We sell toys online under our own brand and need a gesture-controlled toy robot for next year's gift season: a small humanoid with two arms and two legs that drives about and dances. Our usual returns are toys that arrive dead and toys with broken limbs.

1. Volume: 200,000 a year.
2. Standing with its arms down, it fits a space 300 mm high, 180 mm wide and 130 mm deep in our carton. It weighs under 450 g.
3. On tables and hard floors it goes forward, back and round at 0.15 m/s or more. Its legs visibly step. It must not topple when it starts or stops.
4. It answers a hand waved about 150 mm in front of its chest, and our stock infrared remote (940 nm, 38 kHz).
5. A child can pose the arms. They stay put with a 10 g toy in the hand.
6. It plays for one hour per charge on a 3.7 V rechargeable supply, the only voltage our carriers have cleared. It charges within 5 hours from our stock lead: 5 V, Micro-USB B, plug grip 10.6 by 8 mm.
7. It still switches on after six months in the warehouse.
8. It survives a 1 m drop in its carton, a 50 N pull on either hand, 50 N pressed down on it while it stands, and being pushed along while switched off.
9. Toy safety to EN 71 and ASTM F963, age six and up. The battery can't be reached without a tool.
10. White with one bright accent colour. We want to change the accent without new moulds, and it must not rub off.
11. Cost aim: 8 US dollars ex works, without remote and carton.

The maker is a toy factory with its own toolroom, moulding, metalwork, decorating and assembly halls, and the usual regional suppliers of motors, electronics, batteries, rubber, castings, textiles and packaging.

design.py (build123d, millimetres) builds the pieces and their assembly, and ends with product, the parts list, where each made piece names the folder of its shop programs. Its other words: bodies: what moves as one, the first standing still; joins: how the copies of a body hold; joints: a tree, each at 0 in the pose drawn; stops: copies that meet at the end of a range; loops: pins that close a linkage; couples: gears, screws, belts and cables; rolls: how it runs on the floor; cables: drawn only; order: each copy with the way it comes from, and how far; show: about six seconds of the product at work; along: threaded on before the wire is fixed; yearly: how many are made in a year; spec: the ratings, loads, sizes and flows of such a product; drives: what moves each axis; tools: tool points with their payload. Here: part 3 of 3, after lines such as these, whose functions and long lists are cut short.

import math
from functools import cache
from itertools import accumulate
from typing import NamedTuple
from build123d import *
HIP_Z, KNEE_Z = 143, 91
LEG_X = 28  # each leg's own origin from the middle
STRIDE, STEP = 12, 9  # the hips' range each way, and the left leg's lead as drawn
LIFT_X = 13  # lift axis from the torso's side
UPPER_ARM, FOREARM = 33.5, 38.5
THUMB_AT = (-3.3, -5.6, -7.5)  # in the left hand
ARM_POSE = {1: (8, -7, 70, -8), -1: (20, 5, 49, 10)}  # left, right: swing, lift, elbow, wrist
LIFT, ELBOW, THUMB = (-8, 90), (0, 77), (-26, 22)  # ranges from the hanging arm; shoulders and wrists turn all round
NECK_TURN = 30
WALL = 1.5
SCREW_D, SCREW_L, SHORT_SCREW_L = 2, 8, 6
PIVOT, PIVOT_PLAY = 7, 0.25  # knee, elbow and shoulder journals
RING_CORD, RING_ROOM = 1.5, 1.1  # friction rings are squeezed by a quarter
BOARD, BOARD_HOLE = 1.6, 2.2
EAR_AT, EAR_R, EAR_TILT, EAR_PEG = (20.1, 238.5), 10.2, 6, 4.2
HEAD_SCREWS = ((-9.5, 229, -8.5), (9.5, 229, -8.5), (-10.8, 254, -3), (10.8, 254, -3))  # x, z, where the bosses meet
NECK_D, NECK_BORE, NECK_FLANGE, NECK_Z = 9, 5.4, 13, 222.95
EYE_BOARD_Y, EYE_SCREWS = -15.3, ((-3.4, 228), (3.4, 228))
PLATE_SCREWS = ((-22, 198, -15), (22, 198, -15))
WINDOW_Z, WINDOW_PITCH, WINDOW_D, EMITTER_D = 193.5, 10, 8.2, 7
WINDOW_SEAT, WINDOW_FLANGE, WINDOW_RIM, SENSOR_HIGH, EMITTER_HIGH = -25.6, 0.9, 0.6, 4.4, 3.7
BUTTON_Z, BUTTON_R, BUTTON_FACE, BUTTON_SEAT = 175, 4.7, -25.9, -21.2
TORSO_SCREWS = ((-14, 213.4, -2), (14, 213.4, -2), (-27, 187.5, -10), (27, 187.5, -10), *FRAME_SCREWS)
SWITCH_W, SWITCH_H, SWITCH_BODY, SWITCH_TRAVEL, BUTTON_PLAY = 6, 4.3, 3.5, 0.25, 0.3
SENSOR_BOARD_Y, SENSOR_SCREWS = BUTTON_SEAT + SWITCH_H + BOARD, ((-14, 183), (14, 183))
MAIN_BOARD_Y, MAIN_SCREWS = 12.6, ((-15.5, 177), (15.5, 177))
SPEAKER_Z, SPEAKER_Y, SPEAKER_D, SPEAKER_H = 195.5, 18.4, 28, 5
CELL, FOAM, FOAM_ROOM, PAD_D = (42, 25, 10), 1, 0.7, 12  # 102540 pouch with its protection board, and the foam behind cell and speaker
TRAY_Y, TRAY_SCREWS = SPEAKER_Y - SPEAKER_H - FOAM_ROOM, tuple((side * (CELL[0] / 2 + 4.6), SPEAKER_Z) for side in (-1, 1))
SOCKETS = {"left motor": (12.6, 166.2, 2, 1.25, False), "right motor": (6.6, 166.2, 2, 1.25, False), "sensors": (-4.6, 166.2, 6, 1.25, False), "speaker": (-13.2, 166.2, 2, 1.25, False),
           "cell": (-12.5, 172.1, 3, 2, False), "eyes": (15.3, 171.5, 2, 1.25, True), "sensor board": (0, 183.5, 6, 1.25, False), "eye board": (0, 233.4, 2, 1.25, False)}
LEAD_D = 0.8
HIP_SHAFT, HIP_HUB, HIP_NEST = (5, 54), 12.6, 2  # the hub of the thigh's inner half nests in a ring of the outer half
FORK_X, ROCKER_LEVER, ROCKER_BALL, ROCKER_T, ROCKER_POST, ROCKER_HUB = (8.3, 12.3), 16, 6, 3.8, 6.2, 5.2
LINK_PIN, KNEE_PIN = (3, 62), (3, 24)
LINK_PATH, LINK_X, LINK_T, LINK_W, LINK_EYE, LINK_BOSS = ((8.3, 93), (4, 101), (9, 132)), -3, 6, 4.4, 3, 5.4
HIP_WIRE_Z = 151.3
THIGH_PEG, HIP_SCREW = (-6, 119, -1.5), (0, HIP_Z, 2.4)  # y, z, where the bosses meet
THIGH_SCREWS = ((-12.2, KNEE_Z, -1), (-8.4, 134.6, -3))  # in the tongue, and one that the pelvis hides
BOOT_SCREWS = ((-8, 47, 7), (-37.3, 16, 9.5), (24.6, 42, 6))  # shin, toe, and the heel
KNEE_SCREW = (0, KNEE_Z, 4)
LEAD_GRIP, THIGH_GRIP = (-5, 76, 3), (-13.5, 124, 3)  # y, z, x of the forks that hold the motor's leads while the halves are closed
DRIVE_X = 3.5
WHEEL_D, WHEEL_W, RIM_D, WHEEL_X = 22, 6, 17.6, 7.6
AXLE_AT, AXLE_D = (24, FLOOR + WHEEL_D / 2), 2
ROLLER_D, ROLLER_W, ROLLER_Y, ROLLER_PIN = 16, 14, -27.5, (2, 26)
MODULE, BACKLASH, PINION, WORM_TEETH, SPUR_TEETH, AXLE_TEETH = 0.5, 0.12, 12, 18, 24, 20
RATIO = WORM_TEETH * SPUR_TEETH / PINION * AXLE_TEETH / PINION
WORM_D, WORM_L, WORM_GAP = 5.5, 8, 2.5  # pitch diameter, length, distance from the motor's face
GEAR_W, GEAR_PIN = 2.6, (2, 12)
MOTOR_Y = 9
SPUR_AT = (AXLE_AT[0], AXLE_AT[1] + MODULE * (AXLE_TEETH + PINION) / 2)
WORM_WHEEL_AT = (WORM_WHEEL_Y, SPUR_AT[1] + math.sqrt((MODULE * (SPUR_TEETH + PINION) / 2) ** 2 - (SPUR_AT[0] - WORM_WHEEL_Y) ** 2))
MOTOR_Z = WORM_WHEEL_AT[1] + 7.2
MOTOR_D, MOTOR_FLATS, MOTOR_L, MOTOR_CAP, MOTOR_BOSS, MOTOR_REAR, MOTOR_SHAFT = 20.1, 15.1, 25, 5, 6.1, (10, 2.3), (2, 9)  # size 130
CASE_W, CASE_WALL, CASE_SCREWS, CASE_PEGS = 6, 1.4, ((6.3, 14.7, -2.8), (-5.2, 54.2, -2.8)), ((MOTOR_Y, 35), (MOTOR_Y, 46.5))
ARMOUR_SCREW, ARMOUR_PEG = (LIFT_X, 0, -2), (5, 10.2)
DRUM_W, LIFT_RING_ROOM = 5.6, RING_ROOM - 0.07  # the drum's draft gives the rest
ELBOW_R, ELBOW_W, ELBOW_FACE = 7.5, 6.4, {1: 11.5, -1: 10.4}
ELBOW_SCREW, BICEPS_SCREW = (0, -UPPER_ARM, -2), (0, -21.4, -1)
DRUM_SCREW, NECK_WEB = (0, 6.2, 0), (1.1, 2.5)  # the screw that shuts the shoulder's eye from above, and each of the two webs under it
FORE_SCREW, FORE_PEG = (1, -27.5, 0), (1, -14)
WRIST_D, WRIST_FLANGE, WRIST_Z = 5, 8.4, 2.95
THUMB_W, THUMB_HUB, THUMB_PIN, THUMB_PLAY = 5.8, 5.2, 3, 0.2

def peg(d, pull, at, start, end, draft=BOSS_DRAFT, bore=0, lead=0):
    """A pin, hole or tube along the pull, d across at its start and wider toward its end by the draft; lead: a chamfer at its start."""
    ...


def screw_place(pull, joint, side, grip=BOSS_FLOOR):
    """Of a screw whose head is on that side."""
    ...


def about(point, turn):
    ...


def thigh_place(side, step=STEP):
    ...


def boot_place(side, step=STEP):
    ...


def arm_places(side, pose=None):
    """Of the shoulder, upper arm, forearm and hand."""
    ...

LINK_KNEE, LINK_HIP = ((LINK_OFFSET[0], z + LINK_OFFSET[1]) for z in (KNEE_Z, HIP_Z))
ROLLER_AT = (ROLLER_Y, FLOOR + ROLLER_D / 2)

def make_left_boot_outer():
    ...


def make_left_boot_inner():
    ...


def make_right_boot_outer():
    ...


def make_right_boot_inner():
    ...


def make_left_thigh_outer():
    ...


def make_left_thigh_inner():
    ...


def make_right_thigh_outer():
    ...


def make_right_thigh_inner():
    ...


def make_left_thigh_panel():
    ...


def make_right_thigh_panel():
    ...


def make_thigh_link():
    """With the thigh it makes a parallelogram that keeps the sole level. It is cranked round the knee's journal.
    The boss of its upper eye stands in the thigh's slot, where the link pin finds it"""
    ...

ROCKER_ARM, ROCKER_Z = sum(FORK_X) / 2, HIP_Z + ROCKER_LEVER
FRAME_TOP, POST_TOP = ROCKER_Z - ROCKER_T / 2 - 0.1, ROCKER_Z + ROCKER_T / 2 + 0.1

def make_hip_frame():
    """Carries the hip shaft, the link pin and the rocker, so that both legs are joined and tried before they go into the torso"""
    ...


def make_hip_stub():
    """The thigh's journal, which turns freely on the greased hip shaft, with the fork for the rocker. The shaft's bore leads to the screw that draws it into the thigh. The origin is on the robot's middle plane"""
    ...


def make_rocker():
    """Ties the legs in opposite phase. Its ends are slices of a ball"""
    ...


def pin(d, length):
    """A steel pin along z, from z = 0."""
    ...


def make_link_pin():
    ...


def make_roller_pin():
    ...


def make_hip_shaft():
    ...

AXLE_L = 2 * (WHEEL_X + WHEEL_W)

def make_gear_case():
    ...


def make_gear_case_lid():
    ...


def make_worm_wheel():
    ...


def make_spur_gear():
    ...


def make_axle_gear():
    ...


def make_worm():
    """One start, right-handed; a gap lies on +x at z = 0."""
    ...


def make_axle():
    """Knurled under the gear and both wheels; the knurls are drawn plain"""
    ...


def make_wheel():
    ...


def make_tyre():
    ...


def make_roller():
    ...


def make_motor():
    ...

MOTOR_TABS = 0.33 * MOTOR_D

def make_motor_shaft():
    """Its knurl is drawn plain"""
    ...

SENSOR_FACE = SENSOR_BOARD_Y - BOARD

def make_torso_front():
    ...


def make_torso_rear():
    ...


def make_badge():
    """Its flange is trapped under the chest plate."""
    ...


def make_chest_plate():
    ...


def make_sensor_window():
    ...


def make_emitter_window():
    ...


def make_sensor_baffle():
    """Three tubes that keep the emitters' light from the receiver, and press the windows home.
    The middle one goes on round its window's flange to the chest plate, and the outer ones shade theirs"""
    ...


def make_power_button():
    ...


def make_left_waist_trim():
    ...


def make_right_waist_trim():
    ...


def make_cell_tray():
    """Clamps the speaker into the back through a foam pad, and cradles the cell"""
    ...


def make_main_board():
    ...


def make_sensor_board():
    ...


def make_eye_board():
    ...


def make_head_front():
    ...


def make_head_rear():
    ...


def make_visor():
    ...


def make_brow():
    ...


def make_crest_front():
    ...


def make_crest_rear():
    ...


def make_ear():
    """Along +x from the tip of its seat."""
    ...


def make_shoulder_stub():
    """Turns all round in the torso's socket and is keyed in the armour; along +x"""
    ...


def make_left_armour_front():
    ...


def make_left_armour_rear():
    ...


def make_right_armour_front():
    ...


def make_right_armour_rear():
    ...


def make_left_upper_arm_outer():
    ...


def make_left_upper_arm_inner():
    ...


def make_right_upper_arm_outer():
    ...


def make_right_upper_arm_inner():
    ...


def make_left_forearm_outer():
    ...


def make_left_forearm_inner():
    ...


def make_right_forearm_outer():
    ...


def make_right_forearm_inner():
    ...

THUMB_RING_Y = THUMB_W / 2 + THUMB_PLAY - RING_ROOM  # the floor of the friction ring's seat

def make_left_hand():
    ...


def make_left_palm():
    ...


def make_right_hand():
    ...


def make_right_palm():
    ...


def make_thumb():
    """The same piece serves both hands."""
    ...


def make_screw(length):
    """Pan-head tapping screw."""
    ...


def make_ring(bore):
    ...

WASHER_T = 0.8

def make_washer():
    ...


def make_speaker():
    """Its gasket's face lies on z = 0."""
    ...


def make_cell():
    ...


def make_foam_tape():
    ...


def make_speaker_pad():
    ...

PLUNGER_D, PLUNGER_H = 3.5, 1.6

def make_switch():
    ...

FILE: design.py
def make_switch_plunger():
    with BuildPart() as plunger:
        add(peg(PLUNGER_D, "z", (0, 0), SWITCH_H, SWITCH_H - PLUNGER_H, 0, lead=0.2))
    return plunger.part


# ================================================================ where the pieces stand
SIDES = (1, -1)
HANDS = {1: "left", -1: "right"}
TO_X, TO_FRONT = Rot(0, 90, 0), Rot(90, 0, 0)  # a piece's z along +x, and toward the front
SHOULDERS, UPPERS, FORES, WRISTS = ({side: arm_places(side)[k] for side in SIDES} for k in range(4))
THIGHS, BOOTS = ({side: place(side) for side in SIDES} for place in (thigh_place, boot_place))
DRIVES = {side: BOOTS[side] * Pos(side * DRIVE_X, 0, 0) for side in SIDES}
LINKS = {side: Pos(side * (LEG_X + LINK_X), 0, 0) * about((0, *LINK_HIP), Rot(-side * STEP, 0, 0)) for side in SIDES}
THUMBS = {side: WRISTS[side] * Pos(side * THUMB_AT[0], *THUMB_AT[1:]) for side in SIDES}
MOTORS = {side: DRIVES[side] * Pos(0, MOTOR_Y, MOTOR_Z) * Rot(0, 0, 90) * Rot(180, 0, 0) for side in SIDES}
ROCKER_TURN = math.degrees(math.asin(ROCKER_LEVER * math.tan(math.radians(STEP)) / ROCKER_ARM))
ROCKER_PLACE = Pos(0, 0, ROCKER_Z) * Rot(0, 0, ROCKER_TURN)
EARS = {side: Pos(side * EAR_AT[0], 0, EAR_AT[1]) * Rot(0, side * EAR_TILT + 90 - side * 90, 0) for side in SIDES}
SWITCH_PLACE = Pos(0, SENSOR_FACE, BUTTON_Z) * TO_FRONT
CELL_Y = TRAY_Y - WALL - FOAM
WORM_FOOT = MOTOR_Z - WORM_GAP - WORM_L
WORM_PLACE = Pos(0, MOTOR_Y, WORM_FOOT) * Rot(0, 0, 90 - 360 * (WORM_WHEEL_AT[1] - WORM_FOOT) / (math.pi * MODULE))


def meshed(phase, at, other_at, other_teeth):
    """The angle of a wheel's first tooth, so that it meshes with a pinion."""
    line = math.degrees(math.atan2(other_at[1] - at[1], other_at[0] - at[0]))
    return line + 180 + (180 + PINION * (line - phase)) / other_teeth


SPUR_PHASE = meshed(180, WORM_WHEEL_AT, SPUR_AT, SPUR_TEETH)
AXLE_PHASE = meshed(SPUR_PHASE, SPUR_AT, AXLE_AT, AXLE_TEETH)


def on_axle(side, at, x=0, phase=-90):
    return DRIVES[side] * Pos(x, *at) * Rot(phase + 90, 0, 0) * TO_X


def turned_over(side):
    """A piece that serves both sides, end for end on the right."""
    return Rot(0, 90 - side * 90, 0)


def limb_screws(side, place, joints, head):
    """Screws along x in a limb; head: 1 if it is on the outer side."""
    return [place * screw_place("x", (y, z, side * meet), side * head) for y, z, meet in joints]


# The screws, by what they close: (body, places)
LONG_SCREWS = {"torso": ("torso", [screw_place("y", joint, 1) for joint in TORSO_SCREWS]),
               "plate": ("torso", [screw_place("y", joint, 1, 0) for joint in PLATE_SCREWS]),
               "sensor board": ("torso", [screw_place("y", (*at, SENSOR_BOARD_Y), 1, 0) for at in SENSOR_SCREWS]),
               "head": ("head", [screw_place("y", joint, 1) for joint in HEAD_SCREWS])}
SHORT_SCREWS = {"back": ("torso", [screw_place("y", (*at, y), -1, grip) for y, grip, places in ((TRAY_Y, WALL, TRAY_SCREWS), (MAIN_BOARD_Y, BOARD, MAIN_SCREWS)) for at in places]),
                "rocker": ("torso", [Pos(0, 0, POST_TOP + WASHER_T)]),
                "eye board": ("head", [screw_place("y", (*at, EYE_BOARD_Y), 1, 0) for at in EYE_SCREWS])}

for side, hand in HANDS.items():
    SHORT_SCREWS |= {f"{hand} hip": (f"{hand} thigh", limb_screws(side, THIGHS[side], (HIP_SCREW,), -1)),
                     f"{hand} drum": (f"{hand} upper arm", limb_screws(side, UPPERS[side], (DRUM_SCREW,), -1))}
    LONG_SCREWS |= {f"{hand} case": (f"{hand} boot", limb_screws(1, DRIVES[side], CASE_SCREWS, -1)),
                    f"{hand} boot": (f"{hand} boot", limb_screws(side, BOOTS[side], (*BOOT_SCREWS, KNEE_SCREW), -1)),
                    f"{hand} thigh": (f"{hand} thigh", limb_screws(side, THIGHS[side], THIGH_SCREWS, -1)),
                    f"{hand} armour": (f"{hand} shoulder", [SHOULDERS[side] * screw_place("y", (side * LIFT_X, *ARMOUR_SCREW[1:]), 1)]),
                    f"{hand} upper arm": (f"{hand} upper arm", limb_screws(side, UPPERS[side], (BICEPS_SCREW, ELBOW_SCREW), -1)),
                    f"{hand} forearm": (f"{hand} forearm", limb_screws(side, FORES[side], (FORE_SCREW,), -1))}

if __name__ == "__main__":
    screw, short_screw, ring = make_screw(SCREW_L), make_screw(SHORT_SCREW_L), make_ring(PIVOT)
    ear, emitter_window, hip_stub, thigh_link, shoulder_stub, thumb = make_ear(), make_emitter_window(), make_hip_stub(), make_thigh_link(), make_shoulder_stub(), make_thumb()
    gear_case, lid, motor, motor_shaft, gear_pin = make_gear_case(), make_gear_case_lid(), make_motor(), make_motor_shaft(), pin(*GEAR_PIN)
    worm, worm_wheel, spur_gear, axle_gear, axle = make_worm(), make_worm_wheel(), make_spur_gear(), make_axle_gear(), make_axle()
    wheel, tyre, roller, roller_pin = make_wheel(), make_tyre(), make_roller(), make_roller_pin()
    wheel_places = [on_axle(side, AXLE_AT, way * (WHEEL_X + WHEEL_W / 2)) for side in SIDES for way in SIDES]
    assembly = Compound(children=[
        Pos() * make_torso_front(),  # Torso front-1
        Pos() * make_torso_rear(),  # Torso rear-1
        Pos() * make_chest_plate(),  # Chest plate-1
        Pos() * make_badge(),  # Badge-1
        Pos(0, WINDOW_SEAT, WINDOW_Z) * TO_FRONT * make_sensor_window(),  # Sensor window-1
        *[Pos(side * WINDOW_PITCH, WINDOW_SEAT, WINDOW_Z) * TO_FRONT * emitter_window for side in SIDES],  # Emitter window
        Pos() * make_sensor_baffle(),  # Sensor baffle-1
        Pos(0, SENSOR_BOARD_Y, 0) * TO_FRONT * make_sensor_board(),  # Sensor board-1
        SWITCH_PLACE * make_switch(),  # Power switch-1
        SWITCH_PLACE * make_switch_plunger(),  # Power switch plunger-1
        Pos() * make_power_button(),  # Power button-1
        Pos() * make_left_waist_trim(),  # Left waist trim-1
        Pos() * make_right_waist_trim(),  # Right waist trim-1
        Pos(0, MAIN_BOARD_Y, 0) * TO_FRONT * make_main_board(),  # Main board-1
        Pos(0, SPEAKER_Y, SPEAKER_Z) * Rot(-90, 0, 0) * make_speaker(),  # Speaker-1
        Pos(0, TRAY_Y + FOAM, SPEAKER_Z) * TO_FRONT * make_speaker_pad(),  # Speaker pad-1
        Pos() * make_cell_tray(),  # Cell tray-1
        Pos(0, CELL_Y + FOAM, SPEAKER_Z) * TO_FRONT * make_foam_tape(),  # Foam tape-1
        Pos(0, CELL_Y, SPEAKER_Z) * TO_FRONT * make_cell(),  # Cell-1
        Pos() * make_head_front(),  # Head front-1
        Pos() * make_head_rear(),  # Head rear-1
        Pos() * make_visor(),  # Visor-1
        Pos(0, EYE_BOARD_Y, 0) * TO_FRONT * make_eye_board(),  # Eye board-1
        Pos() * make_brow(),  # Brow-1
        Pos() * make_crest_front(),  # Crest front-1
        Pos() * make_crest_rear(),  # Crest rear-1
        *[EARS[side] * ear for side in SIDES],  # Ear
        Pos(0, 0, NECK_Z - RING_ROOM / 2) * make_ring(NECK_D),  # Neck ring-1
        *[SHOULDERS[side] * turned_over(side) * shoulder_stub for side in SIDES],  # Shoulder stub
        *[SHOULDERS[side] * Pos(-side * 0.9, 0, 0) * TO_X * ring for side in SIDES],  # Shoulder ring
        SHOULDERS[1] * make_left_armour_front(),  # Left armour front-1
        SHOULDERS[1] * make_left_armour_rear(),  # Left armour rear-1
        SHOULDERS[-1] * make_right_armour_front(),  # Right armour front-1
        SHOULDERS[-1] * make_right_armour_rear(),  # Right armour rear-1
        *[SHOULDERS[side] * Pos(side * LIFT_X, DRUM_W + LIFT_RING_ROOM / 2, 0) * TO_FRONT * ring for side in SIDES],  # Lift ring
        UPPERS[1] * make_left_upper_arm_outer(),  # Left upper arm outer-1
        UPPERS[1] * make_left_upper_arm_inner(),  # Left upper arm inner-1
        UPPERS[-1] * make_right_upper_arm_outer(),  # Right upper arm outer-1
        UPPERS[-1] * make_right_upper_arm_inner(),  # Right upper arm inner-1
        *[UPPERS[side] * Pos(-side * (ELBOW_W + RING_ROOM / 2), 0, -UPPER_ARM) * TO_X * ring for side in SIDES],  # Elbow ring
        FORES[1] * make_left_forearm_outer(),  # Left forearm outer-1
        FORES[1] * make_left_forearm_inner(),  # Left forearm inner-1
        FORES[-1] * make_right_forearm_outer(),  # Right forearm outer-1
        FORES[-1] * make_right_forearm_inner(),  # Right forearm inner-1
        *[WRISTS[side] * Pos(0, 0, WRIST_Z - RING_ROOM / 2) * make_ring(WRIST_D) for side in SIDES],  # Wrist ring
        WRISTS[1] * make_left_hand(),  # Left hand-1
        WRISTS[-1] * make_right_hand(),  # Right hand-1
        WRISTS[1] * make_left_palm(),  # Left palm-1
        WRISTS[-1] * make_right_palm(),  # Right palm-1
        *[THUMBS[side] * Rot(0, 0, 90 - side * 90) * thumb for side in SIDES],  # Thumb
        *[THUMBS[side] * Pos(0, side * (THUMB_RING_Y + RING_ROOM / 2), 0) * TO_FRONT * make_ring(THUMB_PIN) for side in SIDES],  # Thumb ring
        ROCKER_PLACE * make_rocker(),  # Rocker-1
        Pos(0, 0, POST_TOP) * make_washer(),  # Washer-1
        Pos() * make_hip_frame(),  # Hip frame-1
        Pos(-HIP_SHAFT[1] / 2, 0, HIP_Z) * TO_X * make_hip_shaft(),  # Hip shaft-1
        Pos(-LINK_PIN[1] / 2, *LINK_HIP) * TO_X * make_link_pin(),  # Link pin-1
        *[THIGHS[side] * Pos(-side * LEG_X, 0, HIP_Z) * Rot(0, 0, 90 - side * 90) * hip_stub for side in SIDES],  # Hip stub
        *[LINKS[side] * thigh_link for side in SIDES],  # Thigh link
        *[BOOTS[side] * Pos(-KNEE_PIN[1] / 2, *LINK_KNEE) * TO_X * pin(*KNEE_PIN) for side in SIDES],  # Knee pin
        THIGHS[1] * make_left_thigh_outer(),  # Left thigh outer-1
        THIGHS[1] * make_left_thigh_inner(),  # Left thigh inner-1
        THIGHS[1] * make_left_thigh_panel(),  # Left thigh panel-1
        THIGHS[-1] * make_right_thigh_outer(),  # Right thigh outer-1
        THIGHS[-1] * make_right_thigh_inner(),  # Right thigh inner-1
        THIGHS[-1] * make_right_thigh_panel(),  # Right thigh panel-1
        BOOTS[1] * make_left_boot_outer(),  # Left boot outer-1
        BOOTS[1] * make_left_boot_inner(),  # Left boot inner-1
        BOOTS[-1] * make_right_boot_outer(),  # Right boot outer-1
        BOOTS[-1] * make_right_boot_inner(),  # Right boot inner-1
        *[DRIVES[side] * gear_case for side in SIDES],  # Gear case
        *[DRIVES[side] * lid for side in SIDES],  # Gear case lid
        *[MOTORS[side] * motor for side in SIDES],  # Motor
        *[MOTORS[side] * motor_shaft for side in SIDES],  # Motor shaft
        *[DRIVES[side] * WORM_PLACE * worm for side in SIDES],  # Worm
        *[on_axle(side, WORM_WHEEL_AT, 0, 180) * worm_wheel for side in SIDES],  # Worm wheel
        *[on_axle(side, SPUR_AT, 0, SPUR_PHASE) * spur_gear for side in SIDES],  # Spur gear
        *[on_axle(side, AXLE_AT, 0, AXLE_PHASE) * axle_gear for side in SIDES],  # Axle gear
        *[on_axle(side, at, -GEAR_PIN[1] / 2) * gear_pin for side in SIDES for at in (WORM_WHEEL_AT, SPUR_AT)],  # Gear pin
        *[on_axle(side, AXLE_AT, -AXLE_L / 2) * axle for side in SIDES],  # Axle
        *[place * wheel for place in wheel_places],  # Wheel
        *[place * tyre for place in wheel_places],  # Tyre
        *[on_axle(side, ROLLER_AT) * roller for side in SIDES],  # Roller
        *[on_axle(side, ROLLER_AT, -ROLLER_PIN[1] / 2) * roller_pin for side in SIDES],  # Roller pin
        *[place * screw for _, places in LONG_SCREWS.values() for place in places],  # Screw
        *[place * short_screw for _, places in SHORT_SCREWS.values() for place in places],  # Short screw
    ])


# ================================================================ the product
def xyz(place, *point):
    return [round(c, 3) for c in (place * Pos(*point or (0, 0, 0))).position]


def heading(place, *way):
    return [round(c, 5) for c in (place * Pos(*way)).position - place.position]


def screws(closing):
    """The names of the screws that close something."""
    kind, table = ("Screw", LONG_SCREWS) if closing in LONG_SCREWS else ("Short screw", SHORT_SCREWS)
    owners = [name for name, (_, places) in table.items() for _ in places]
    return [f"{kind}-{k}" for k, name in enumerate(owners, 1) if name == closing]


def made(material, finish, *names):
    return {name: {"folder": name.lower().replace(" ", "_"), "material": material, "finish": finish} for name in names}


def both_hands(*names):
    return [f"{hand} {name}" for hand in ("Left", "Right") for name in names]


def hinge(name, on, moves, place, axis, ends=None, drawn=0, **more):
    return {"name": name, "type": "hinge", "on": on, "moves": moves, "at": xyz(place), "axis": heading(place, *axis), **({"range": [end - drawn for end in ends]} if ends else {}), **more}


def put(*copies, way=None, travel=60, **more):
    return {"put": list(copies), **({"from": way, "travel": travel} if way else {}), **more}


def built(name, *steps):
    return {"group": name, "steps": list(steps)}


WHITE, RED, BLACK, NATURAL = "#f4f4f6 plastic", "#d9141b plastic", "black plastic", "#ece8dc plastic"
MOTOR_NAME, SWITCH_NAME = "small brushed DC motor 130, 3.7 V, 13000 rpm, knurled shaft", "tactile switch 6 x 6 x 4.3, surface mount, 1.6 N"
PIECES = {**made("ABS", WHITE, "Torso front", "Torso rear", "Head front", "Head rear", "Cell tray",
                 *both_hands("upper arm outer", "upper arm inner", "forearm outer", "forearm inner", "hand", "thigh outer", "thigh inner", "boot outer", "boot inner")),
          **made("ABS", RED, "Badge", "Power button", "Brow", "Crest front", "Crest rear", "Ear", "Thumb", *both_hands("waist trim", "armour front", "armour rear", "palm", "thigh panel")),
          **made("ABS", "#c4c7cf paint", "Chest plate"),
          **made("ABS", BLACK, "Sensor baffle"),
          **made("PA6-GF30", BLACK, "Thigh link"),
          **made("PC", "#202424 clear", "Visor"),  # smoke-tinted
          **made("PC", "#0c1210 plastic", "Sensor window", "Emitter window"),  # black to the eye, and clear to infrared
          **made("acetal (POM)", NATURAL, "Shoulder stub", "Hip stub", "Rocker", "Gear case", "Gear case lid", "Worm wheel", "Axle gear"), **made("acetal (POM)", BLACK, "Wheel", "Roller"),
          **made("PA6", NATURAL, "Worm", "Spur gear", "Hip frame"),
          **made("rubber", "black rubber", "Tyre"),
          **made("cold-heading steel C10C", "nickel", "Axle"),
          **made("stainless steel 304", "stainless steel", "Roller pin"),
          **made("spring steel", "steel", "Link pin", "Hip shaft"),
          **made("FR4", "green", "Main board", "Sensor board"), **made("FR4", "dark green", "Eye board"),
          "Motor": {"bought": MOTOR_NAME, "material": "steel", "finish": "zinc steel", "grams": 16.6},
          "Motor shaft": {"bought": MOTOR_NAME, "material": "steel", "finish": "steel", "grams": 0.27},
          "Power switch": {"bought": SWITCH_NAME, "material": "PA6", "finish": BLACK, "grams": 0.2},
          "Power switch plunger": {"bought": SWITCH_NAME, "material": "PA6", "finish": BLACK, "grams": 0.02},
          "Speaker": {"bought": "toy speaker with a Mylar cone, 28 mm, 8 ohm, 1 W", "material": "steel", "finish": "zinc steel", "grams": 5.5},
          "Cell": {"bought": "lithium polymer cell 102540, 3.7 V, 1000 mAh, with protection board and thermistor", "finish": "aluminium", "grams": 19.5},
          "Foam tape": {"bought": "double-sided foam tape 35 x 18 x 1", "material": "foam", "finish": "white plastic", "grams": 0.05},
          "Speaker pad": {"bought": "self-adhesive foam disc 12 x 1", "material": "foam", "finish": BLACK, "grams": 0.01},
          "Neck ring": {"bought": "ORING 9x1.5"}, "Wrist ring": {"bought": "ORING 5x1.5"}, "Thumb ring": {"bought": "ORING 3x1.5"}, **{f"{name} ring": {"bought": "ORING 7x1.5"} for name in ("Shoulder", "Lift", "Elbow")},
          "Gear pin": {"bought": "ISO2338 2x12"}, "Knee pin": {"bought": "ISO2338 3x24"}, "Washer": {"bought": "wide washer DIN 9021, 2.7 x 8 x 0.8", "material": "steel", "finish": "zinc steel"},
          "Screw": {"bought": "TAPPING 2x8"}, "Short screw": {"bought": "TAPPING 2x6"}}

AHEAD, BEHIND, ABOVE = [0, -1, 0], [0, 1, 0], [0, 0, 1]
BODIES = {"torso": [], "head": ["Head front-1", "Head rear-1", "Visor-1", "Eye board-1", "Brow-1", "Crest front-1", "Crest rear-1", "Ear-1", "Ear-2"],
          "power button": ["Power button-1", "Power switch plunger-1"], "rocker": ["Rocker-1"]}  # the button only lies against the plunger
# The trims are cemented with solvent, each to one half only; cell and pad stick by their tape
JOINS = [[f"{name}-1", "Torso front-1", "glue"] for name in both_hands("waist trim")] + [[name, "Head front-1", "glue"] for name in ("Brow-1", "Crest front-1", "Ear-1", "Ear-2")]
JOINS += [["Crest rear-1", "Head rear-1", "glue"], ["Speaker pad-1", "Cell tray-1", "glue"], ["Power switch-1", "Sensor board-1", "solder"], ["Foam tape-1", "Cell tray-1", "glue"], ["Cell-1", "Foam tape-1", "glue"]]
JOINS += [[name, "Hip frame-1", "press"] for name in ("Hip shaft-1", "Link pin-1")]
JOINTS = [hinge("neck", "torso", "head", Pos(0, 0, NECK_Z), (0, 0, 1), (-NECK_TURN, NECK_TURN), holds_by=["Neck ring-1", "Head rear-1"]),
          hinge("rocker", "torso", "rocker", ROCKER_PLACE, (0, 0, 1)),
          {"name": "power button", "type": "slide", "on": "torso", "moves": "power button", "at": [0, BUTTON_SEAT, BUTTON_Z], "axis": BEHIND, "range": [0, SWITCH_TRAVEL]}]
STOPS = [{"joint": "neck", "at": end, "between": ["Head rear-1", "Torso rear-1"]} for end in (-NECK_TURN, NECK_TURN)]
STOPS += [{"joint": "power button", "at": SWITCH_TRAVEL, "between": ["Power switch plunger-1", "Power switch-1"]}]
LOOPS, COUPLES, MOTOR_DRIVES, LIMB_STEPS = [], [], [], []
MOTOR_TORQUE, MOTOR_RPM, MOTOR_IDLE, MOTOR_PER_AMP, GEARS_PASS = 0.0007, 10500, 0.15, 0.0021, 0.3  # N m and rpm at 0.48 A, amps without load, N m an amp, the gears' efficiency
SENSE_OHMS = 0.39
MOTOR_LIMIT = 0.2 / SENSE_OHMS  # amps at which the driver chops; the tyres slip sooner

for n, (side, hand) in enumerate(HANDS.items(), 1):
    own, one = (lambda name: f"{hand.title()} {name}-1"), (lambda name: f"{name}-{n}")
    pair = lambda name: [f"{name}-{2 * n - 1}", f"{name}-{2 * n}"]
    _, lift, elbow, _ = ARM_POSE[side]
    boot, thigh, inward, outward = f"{hand} boot", f"{hand} thigh", [-side, 0, 0], [side, 0, 0]
    BODIES |= {f"{hand} shoulder": [own("armour front"), own("armour rear"), one("Shoulder stub"), one("Shoulder ring"), one("Lift ring")],
               f"{hand} upper arm": [own("upper arm outer"), own("upper arm inner"), one("Elbow ring")],
               f"{hand} forearm": [own("forearm outer"), own("forearm inner")], f"{hand} hand": [own("hand"), own("palm"), one("Wrist ring")], f"{hand} thumb": [one("Thumb"), one("Thumb ring")],
               thigh: [own("thigh outer"), own("thigh inner"), own("thigh panel"), one("Hip stub")], f"{hand} link": [one("Thigh link")],
               boot: [own("boot outer"), own("boot inner"), one("Gear case"), one("Gear case lid"), one("Motor"), *pair("Gear pin"), one("Roller pin"), one("Knee pin")],
               f"{hand} rotor": [one("Motor shaft"), one("Worm")], f"{hand} worm wheel": [one("Worm wheel")], f"{hand} spur gear": [one("Spur gear")],
               f"{hand} wheels": [one("Axle"), one("Axle gear"), *pair("Wheel"), *pair("Tyre")], f"{hand} roller": [one("Roller")]}
    JOINS += [[own("palm"), own("hand"), "glue"], [own("thigh panel"), own("thigh outer"), "glue"], [one("Worm"), one("Motor shaft"), "press"]]
    JOINS += [[name, one("Axle"), "press"] for name in (one("Axle gear"), *pair("Wheel"))] + [[*names, "press"] for names in zip(pair("Tyre"), pair("Wheel"))]  # a tyre is stretched over its bead
    JOINTS += [hinge(f"{hand} swing", "torso", f"{hand} shoulder", SHOULDERS[side], (-1, 0, 0), after={f"{hand} lift": 10 - lift}, holds_by=[one("Shoulder ring"), "Torso front-1"]),  # lifted a little, it clears the head
               hinge(f"{hand} lift", f"{hand} shoulder", f"{hand} upper arm", UPPERS[side], (0, -side, 0), LIFT, lift, holds_by=[one("Lift ring"), own("upper arm outer")]),
               hinge(f"{hand} elbow", f"{hand} upper arm", f"{hand} forearm", FORES[side], (-1, 0, 0), ELBOW, elbow, holds_by=[one("Elbow ring"), own("forearm inner")]),
               hinge(f"{hand} wrist", f"{hand} forearm", f"{hand} hand", WRISTS[side], (0, 0, side), holds_by=[one("Wrist ring"), own("forearm outer")]),
               hinge(f"{hand} thumb", f"{hand} hand", f"{hand} thumb", THUMBS[side], (0, side, 0), THUMB, holds_by=[one("Thumb ring"), own("hand")]),
               hinge(f"{hand} hip", "torso", thigh, THIGHS[side] * Pos(0, 0, HIP_Z), (-1, 0, 0), *([(-STRIDE, STRIDE), STEP] if side > 0 else []), **({"holds_by": "load"} if side > 0 else {})),  # the foot drives push the legs and hold them
               hinge(f"{hand} knee", thigh, boot, BOOTS[side] * Pos(0, 0, KNEE_Z), (1, 0, 0)),
               hinge(f"{hand} link", "torso", f"{hand} link", LINKS[side] * Pos(0, *LINK_HIP), (-1, 0, 0)),
               hinge(f"{hand} rotor", boot, f"{hand} rotor", MOTORS[side], (0, 0, -1)),
               *(hinge(f"{hand} {name}", boot, f"{hand} {name}", on_axle(side, at), (0, 0, 1)) for name, at in (("worm wheel", WORM_WHEEL_AT), ("spur gear", SPUR_AT), ("wheels", AXLE_AT), ("roller", ROLLER_AT)))]
    STOPS += [{"joint": f"{hand} {name}", "at": end - drawn, "between": between} for name, ends, drawn, pairs in (
        ("lift", LIFT, lift, [[own("upper arm inner"), own("armour front")], [own("upper arm outer"), own("armour front")]]),
        ("elbow", ELBOW, elbow, [[own("forearm outer"), own("upper arm outer")]] * 2),
        ("thumb", THUMB, 0, [[one("Thumb"), own("palm")]] * 2)) for end, between in zip(ends, pairs)]
    LOOPS += [{"between": [f"{hand} link", boot], "at": xyz(BOOTS[side], side * LINK_X, *LINK_KNEE), "axis": [1, 0, 0]},
              {"between": [thigh, "rocker"], "type": "slot", "at": xyz(ROCKER_PLACE, side * ROCKER_ARM, 0, 0), "axis": [1, 0, 0], "along": heading(THIGHS[side], -side * ROCKER_LEVER / ROCKER_ARM, 0, 1)}]
    # The motor turns the wheels, never the reverse; the train is listed from the wheels' end
    COUPLES += [{"follows": f"{hand} spur gear", "drive": f"{hand} wheels", "ratio": -AXLE_TEETH / PINION, "between": [one("Spur gear"), one("Axle gear")]},
                {"follows": f"{hand} worm wheel", "drive": f"{hand} spur gear", "ratio": -SPUR_TEETH / PINION, "between": [one("Worm wheel"), one("Spur gear")]},
                {"follows": f"{hand} rotor", "drive": f"{hand} worm wheel", "ratio": WORM_TEETH, "between": [one("Worm"), one("Worm wheel")]}]
    MOTOR_DRIVES += [{"joint": f"{hand} wheels", "by": [one("Motor"), one("Motor shaft")], "rated": round(MOTOR_TORQUE * RATIO * GEARS_PASS, 4),
                      "peak": round((MOTOR_LIMIT - MOTOR_IDLE) * MOTOR_PER_AMP * RATIO * GEARS_PASS, 4), "speed": MOTOR_RPM * 6 / RATIO}]
    lid_side, palm_way, fore_way, upper_way = [-1, 0, 0], *(heading(place[side], -side, 0, 0) for place in (WRISTS, FORES, UPPERS))
    back_way = heading(SHOULDERS[side], 0, 1, 0)
    LIMB_STEPS += [
        built(f"{hand} motor", put(one("Motor"), one("Motor shaft")), put(one("Worm"), way=[0, 0, -1], travel=12)),
        built(f"{hand} axle", put(one("Axle")), put(one("Axle gear"), way=lid_side, travel=20)),
        *(built(f"wheel {k}", put(f"Wheel-{k}"), put(f"Tyre-{k}", way=[1, 0, 0], travel=10)) for k in (2 * n - 1, 2 * n)),
        built(f"{hand} drive", put(one("Gear case")), put(f"@{hand} motor", way=lid_side), put(*pair("Gear pin"), way=lid_side), put(one("Spur gear"), way=lid_side), put(one("Worm wheel"), way=lid_side),
              put(f"@{hand} axle", way=lid_side), put(one("Gear case lid"), way=lid_side), put(*screws(f"{hand} case"), way=lid_side),
              put(f"@wheel {2 * n - 1}", way=[1, 0, 0], travel=20), put(f"@wheel {2 * n}", way=lid_side, travel=20)),
        built(f"{hand} thigh shell", put(own("thigh outer")), put(own("thigh panel"), way=outward)),
        # The leg is built up in its outer halves, so that the link and the motor's leads, with their plug, are laid in the open
        built(f"{hand} leg", put(own("boot outer")), put(one("Roller pin"), one("Knee pin"), way=inward), put(one("Roller"), way=inward), put(f"@{hand} drive", way=inward),
              put(f"@{hand} thigh shell", way=inward), put(one("Thigh link"), way=inward), put(own("thigh inner"), way=inward), put(*screws(thigh), way=inward),
              put(one("Hip stub"), way=inward), put(*screws(f"{hand} hip"), way=inward), put(own("boot inner"), way=inward), put(*screws(boot), way=inward)),
        built(f"{hand} thumb", put(one("Thumb")), put(one("Thumb ring"), way=heading(WRISTS[side], 0, side, 0), travel=5)),
        built(f"{hand} palm", put(own("palm")),
              put(f"@{hand} thumb", way=heading(WRISTS[side], side * 0.5, 0, 0.866), travel=25, turn={"at": xyz(THUMBS[side], -side, 0, -10), "axis": heading(WRISTS[side], 0, side, 0), "angle": 60})),
        built(f"{hand} hand", put(own("hand")), put(f"@{hand} palm", way=palm_way, travel=30), put(one("Wrist ring"), in_place="opened")),  # stretched over the flange
        built(f"{hand} forearm", put(own("forearm outer")), put(f"@{hand} hand", way=fore_way), put(own("forearm inner"), way=fore_way), put(*screws(f"{hand} forearm"), way=fore_way)),
        built(f"{hand} cheek", put(own("upper arm inner")), put(one("Elbow ring"), way=heading(UPPERS[side], side, 0, 0), travel=20)),
        built(f"{hand} elbow", put(own("upper arm outer")), put(f"@{hand} forearm", way=upper_way), put(f"@{hand} cheek", way=upper_way), put(*screws(f"{hand} upper arm"), *screws(f"{hand} drum"), way=upper_way)),
        built(f"{hand} stub", put(one("Shoulder stub")), put(one("Shoulder ring"), way=heading(SHOULDERS[side], side, 0, 0), travel=10)),
        built(f"{hand} armour", put(own("armour rear")), put(one("Lift ring"), way=heading(SHOULDERS[side], 0, -1, 0), travel=20)),
        built(f"{hand} arm", put(own("armour front")), put(f"@{hand} stub", way=back_way), put(f"@{hand} elbow", way=back_way, travel=120), put(f"@{hand} armour", way=back_way), put(*screws(f"{hand} armour"), way=back_way))]
STOPS += [{"joint": "left hip", "at": end - STEP, "between": ["Left thigh inner-1", "Thigh link-1"]} for end in (-STRIDE, STRIDE)]
for closing, (body, _) in (LONG_SCREWS | SHORT_SCREWS).items():
    BODIES[body] += screws(closing)

ORDER = [*LIMB_STEPS,
         built("hips", put("Hip frame-1"), put("Hip shaft-1", "Link pin-1", way=[-1, 0, 0])),
         # With the frame upright and the soles level, each link's eye lies in line with the pin; the pelvis walls then keep the legs on the shaft
         built("legs", put("@hips"), put("@left leg", way=[1, 0, 0]), put("@right leg", way=[-1, 0, 0]), *(put(*names, way=ABOVE, travel=20) for names in (["Rocker-1"], ["Washer-1"], screws("rocker")))),
         built("chest", put("Chest plate-1"), put("Badge-1", way=BEHIND, travel=20), put("Sensor window-1", "Emitter window-1", "Emitter window-2", way=BEHIND, travel=20)),
         built("sensors", put("Sensor board-1"), put("Power switch-1", "Power switch plunger-1", way=AHEAD, travel=10), put("Sensor baffle-1", way=AHEAD, travel=20)),
         built("tray", put("Cell tray-1"), put("Speaker pad-1", way=BEHIND, travel=10)),
         built("back", put("Torso rear-1"), put("Speaker-1", way=AHEAD), put("@tray", way=AHEAD), put("Main board-1", way=AHEAD), put(*screws("back"), way=AHEAD),
               put("Foam tape-1", way=AHEAD), put("Cell-1", way=AHEAD)),
         built("face", put("Head front-1"), put("Brow-1", way=AHEAD, travel=20), put("Visor-1", way=BEHIND), put("Eye board-1", way=BEHIND), put(*screws("eye board"), way=BEHIND),
               put("Crest front-1", way=ABOVE, travel=30), *(put(f"Ear-{n}", way=heading(place, 1, 0, 0), travel=15) for n, place in enumerate(EARS.values(), 1))),
         built("skull", put("Head rear-1"), put("Crest rear-1", way=ABOVE, travel=30)),
         put("Torso front-1"), put("Left waist trim-1", "Right waist trim-1", way=AHEAD), put("@chest", way=AHEAD), put(*screws("plate"), way=BEHIND), put("Power button-1", way=BEHIND),
         put("@sensors", way=BEHIND), put(*screws("sensor board"), way=BEHIND),
         put("@legs", way=BEHIND, travel=120), put("@left arm", way=BEHIND, travel=120), put("@right arm", way=BEHIND, travel=120),
         put("@back", way=BEHIND), put(*screws("torso"), way=BEHIND),  # the leads are plugged in while the back still stands 60 mm off
         put("Neck ring-1", in_place="opened"),  # stretched over the flange
         put("@face", way=AHEAD), put("@skull", way=BEHIND), put(*screws("head"), way=BEHIND)]


def pins(socket):
    """The places (x, z) of a socket's pins, from the first."""
    x, z, count, pitch, upright = SOCKETS[socket]
    return [(x, z + off) if upright else (x + off, z) for k in range(count) for off in [(k - (count - 1) / 2) * pitch]]


def lead(colour, first, last, *stations):
    """A wire through stations (body, point), which leaves its first and reaches its last end those ways."""
    points = [Vector(point) for _, point in stations]
    ways = [Vector(first), *((b - a).normalized() + (c - b).normalized() for a, b, c in zip(points, points[1:], points[2:])), Vector(last)]
    return {"d": LEAD_D, "finish": f"{colour} rubber", "through": [[body, [round(c, 2) for c in point], [round(c, 3) for c in way.normalized()]] for (body, _), point, way in zip(stations, points, ways)]}


def into(x, z):
    """The last stations of a lead, in its socket on the main board."""
    return ("torso", (x, MAIN_BOARD_Y - BOARD - 5, z)), ("torso", (x, MAIN_BOARD_Y - BOARD - 0.5, z))


# VBAT: 3.7 V from the 1 Ah cell, cut off at 3 A by its protection board, by three leads (plus, minus, thermistor). VBUS: 5 V, 0.28 A from the Micro-USB socket to the TP4056 charger.
# VSW: VBAT behind the power latch (two AO3401, 4 A each), which feeds all else; off, the cell gives under 10 uA. 1.5 A at most; 0.8 A while it dances with sound and light, so a charge lasts over an hour.
# Each foot's motor: half of a DRV8833 (1.5 A), 0.3 A running, chopped at 0.51 A in a start, a reversal or a stall, by a pair through knee and hip to a 1 A plug.
# The controller ramps the pulse width over 0.4 s and coasts to a stop before it reverses: 0.6 m/s2, where the toes would lift at 1.8.
# The worms hold the robot, so there are no brakes; moves are timed, so there are no encoders.
# Speaker (0.4 A at most): the WTN6170 voice chip, by a pair. Eyes (70 mA): an AO3400, by a pair through the neck.
# Infrared receiver, both emitters and the power button: pins of the ATtiny1614, by six leads. The button cuts both drives at the driver's sleep pin, and the controller then drops the latch, as does its watchdog.
# Each lead ends in a keyed plug at the board; the plugs are not drawn
# The leads of motors and sensors have a loop in the chest, with which they reach their sockets while the back stands 60 mm off
CABLES = []
MOTOR_LOOPS = {1: lambda off: ((16.5, off - 4, 169), (22 + off, -4.5, 188), (17, -4.5, 193 + off), (12 - off, -4.5, 188), (12.6 - off, -3, 171)),
               -1: lambda off: ((-17, off - 4.5, 167), (-22 - off, -5.5, 179), (-16.5, -6, 184 + off), (off - 11, -8, 177.5), (-2, off - 8.5, 167.5), (5.5 - off, -3, 166.2))}
for side, hand in HANDS.items():
    for k, colour, pin_at in zip((1, -1), ("red", "black"), pins(f"{hand} motor")):
        off = k * 0.5
        boot_grip, thigh_grip = ([(x + off, y, z + up) for up in (-2.5, 0, 2.5)] for y, z, x in (LEAD_GRIP, THIGH_GRIP))
        boot = [(DRIVE_X, MOTOR_Y + k * MOTOR_TABS, MOTOR_Z + MOTOR_L + 3), (DRIVE_X + off, 3.5 + k * 4, 64.5), (3 + off, -3.6, 70), *boot_grip, (3 + off, -6.2, 84)]
        thigh = [(3 + off, -6.6, KNEE_Z), (3 + off, -10, 106), *thigh_grip, (1.5 + off, -11.8, 134.6), (off - 0.9, -8, 143), (off - 1.4, -4.6, 149), (-5.5, off - 0.6, HIP_WIRE_Z - 0.3)]
        torso = [(side * 17.4, off, HIP_WIRE_Z - 0.15), (side * 14.1, off, HIP_WIRE_Z + 2.4), (side * 14.7, off - 1, 160), *MOTOR_LOOPS[side](off)]
        CABLES += [lead(colour, ABOVE, BEHIND, *((f"{hand} boot", xyz(BOOTS[side], side * x, y, z)) for x, y, z in boot), *((f"{hand} thigh", xyz(THIGHS[side], side * x, y, z)) for x, y, z in thigh),
                        *(("torso", point) for point in torso), *into(*pin_at))]
for off, colour, (x, z), pin_at in zip((-0.6, 0.6), ("red", "black"), pins("eye board"), pins("eyes")):
    CABLES += [lead(colour, BEHIND, BEHIND, ("head", (x, EYE_BOARD_Y + 0.5, z)), ("head", (x, -9, z)), ("head", (off, -1, 243)), ("head", (off, 6, 239)), ("head", (off, 0.5, 229)),
                    ("torso", (off, 0, 222)), ("torso", (off, 0, 216)), ("torso", (off + 6, -2.5, 208)), ("torso", (off + 8, -2, 186)), ("torso", (13, 0.5, pin_at[1] + 2)), *into(*pin_at))]
for colour, (x, z), pin_at in zip(("red", "black", "white", "yellow", "green", "blue"), pins("sensor board"), pins("sensors")):
    loop = ((x, SENSOR_BOARD_Y + 0.5, z), (x, SENSOR_BOARD_Y + 3, z), (x - 1, -7.5, z + 4.5), (x - 2.5, -11, 206), (x - 3, -6.8, 210.5), (x - 3.5, -2.6, 206), (pin_at[0], -3, 172))
    CABLES += [lead(colour, BEHIND, BEHIND, *(("torso", point) for point in loop), *into(*pin_at))]

for off, colour, pin_at in zip((-1.3, 1.3), ("red", "black"), pins("speaker")):
    way = ((off, 14.3, SPEAKER_Z - 9), (off - 0.5, 15, 183), (off - 3.5, 13, 179.9), (off - 7, 7.5, 180.2), (off - 15, 2, 179), (off - 18.5, 0.2, 172), (pin_at[0] - 2, 1.5, pin_at[1] + 0.5))
    CABLES += [lead(colour, [0, 0, -1], BEHIND, *(("torso", point) for point in way), *into(*pin_at))]
for off, colour, pin_at in zip((-2, 0, 2), ("red", "black", "white"), pins("cell")):
    way = ((off, CELL_Y - CELL[2] / 2, SPEAKER_Z - CELL[1] / 2), (off - 1.5, 3, 178), (off - 6.5, -0.5, 174 - off / 2), (pin_at[0] + 0.7, 1.8, pin_at[1]))
    CABLES += [lead(colour, [0, 0, -1], BEHIND, *(("torso", point) for point in way), *into(*pin_at))]

product = {
    "name": "Gesture-controlled toy robot",
    "yearly": 200000,
    "pieces": PIECES, "bodies": BODIES, "joins": JOINS, "joints": JOINTS, "stops": STOPS, "loops": LOOPS, "couples": COUPLES, "drives": MOTOR_DRIVES,
    "rolls": {"along": AHEAD, "wheels": [[f"{hand} {name}", f"{piece}-{n * count}"] for n, hand in enumerate(HANDS.values(), 1) for name, piece, count in (("wheels", "Tyre", 2), ("roller", "Roller", 1))]},
    "tools": [{"on": f"{hand.title()} hand-1", "at": xyz(WRISTS[side], -side * 4, 0, -22), "payload_kg": 0.01} for side, hand in HANDS.items()],
    "cables": CABLES,
    "order": ORDER,
    "show": [{"move": {"power button": SWITCH_TRAVEL}, "seconds": 0.3},
             {"move": {"power button": 0}, "light": True, "seconds": 0.3},
             {"move": {"roll": 30, "left hip": -20, "neck": 25, "left swing": 45, "right swing": -40, "right elbow": 20}, "seconds": 1.3},
             {"move": {"roll": 60, "left hip": 2, "neck": -25, "left swing": -35, "right swing": 60, "left elbow": -30, "right wrist": 60}, "seconds": 1.3},
             {"move": {"roll": 90, "left hip": -9, "neck": 0, "left swing": 30, "left lift": 60, "right lift": 50, "left wrist": -70, "left thumb": 15, "right thumb": 15, "right elbow": -30}, "seconds": 1.4},
             {"move": {"roll": 0, "left hip": 0, **{f"{hand} {name}": 0 for hand in HANDS.values() for name in ("swing", "lift", "elbow", "wrist", "thumb")}}, "seconds": 1.6}],
    "spec": {"grams": 384, "size": [None, None, 265], "volts": 3.7, "run_hours": 1},
}
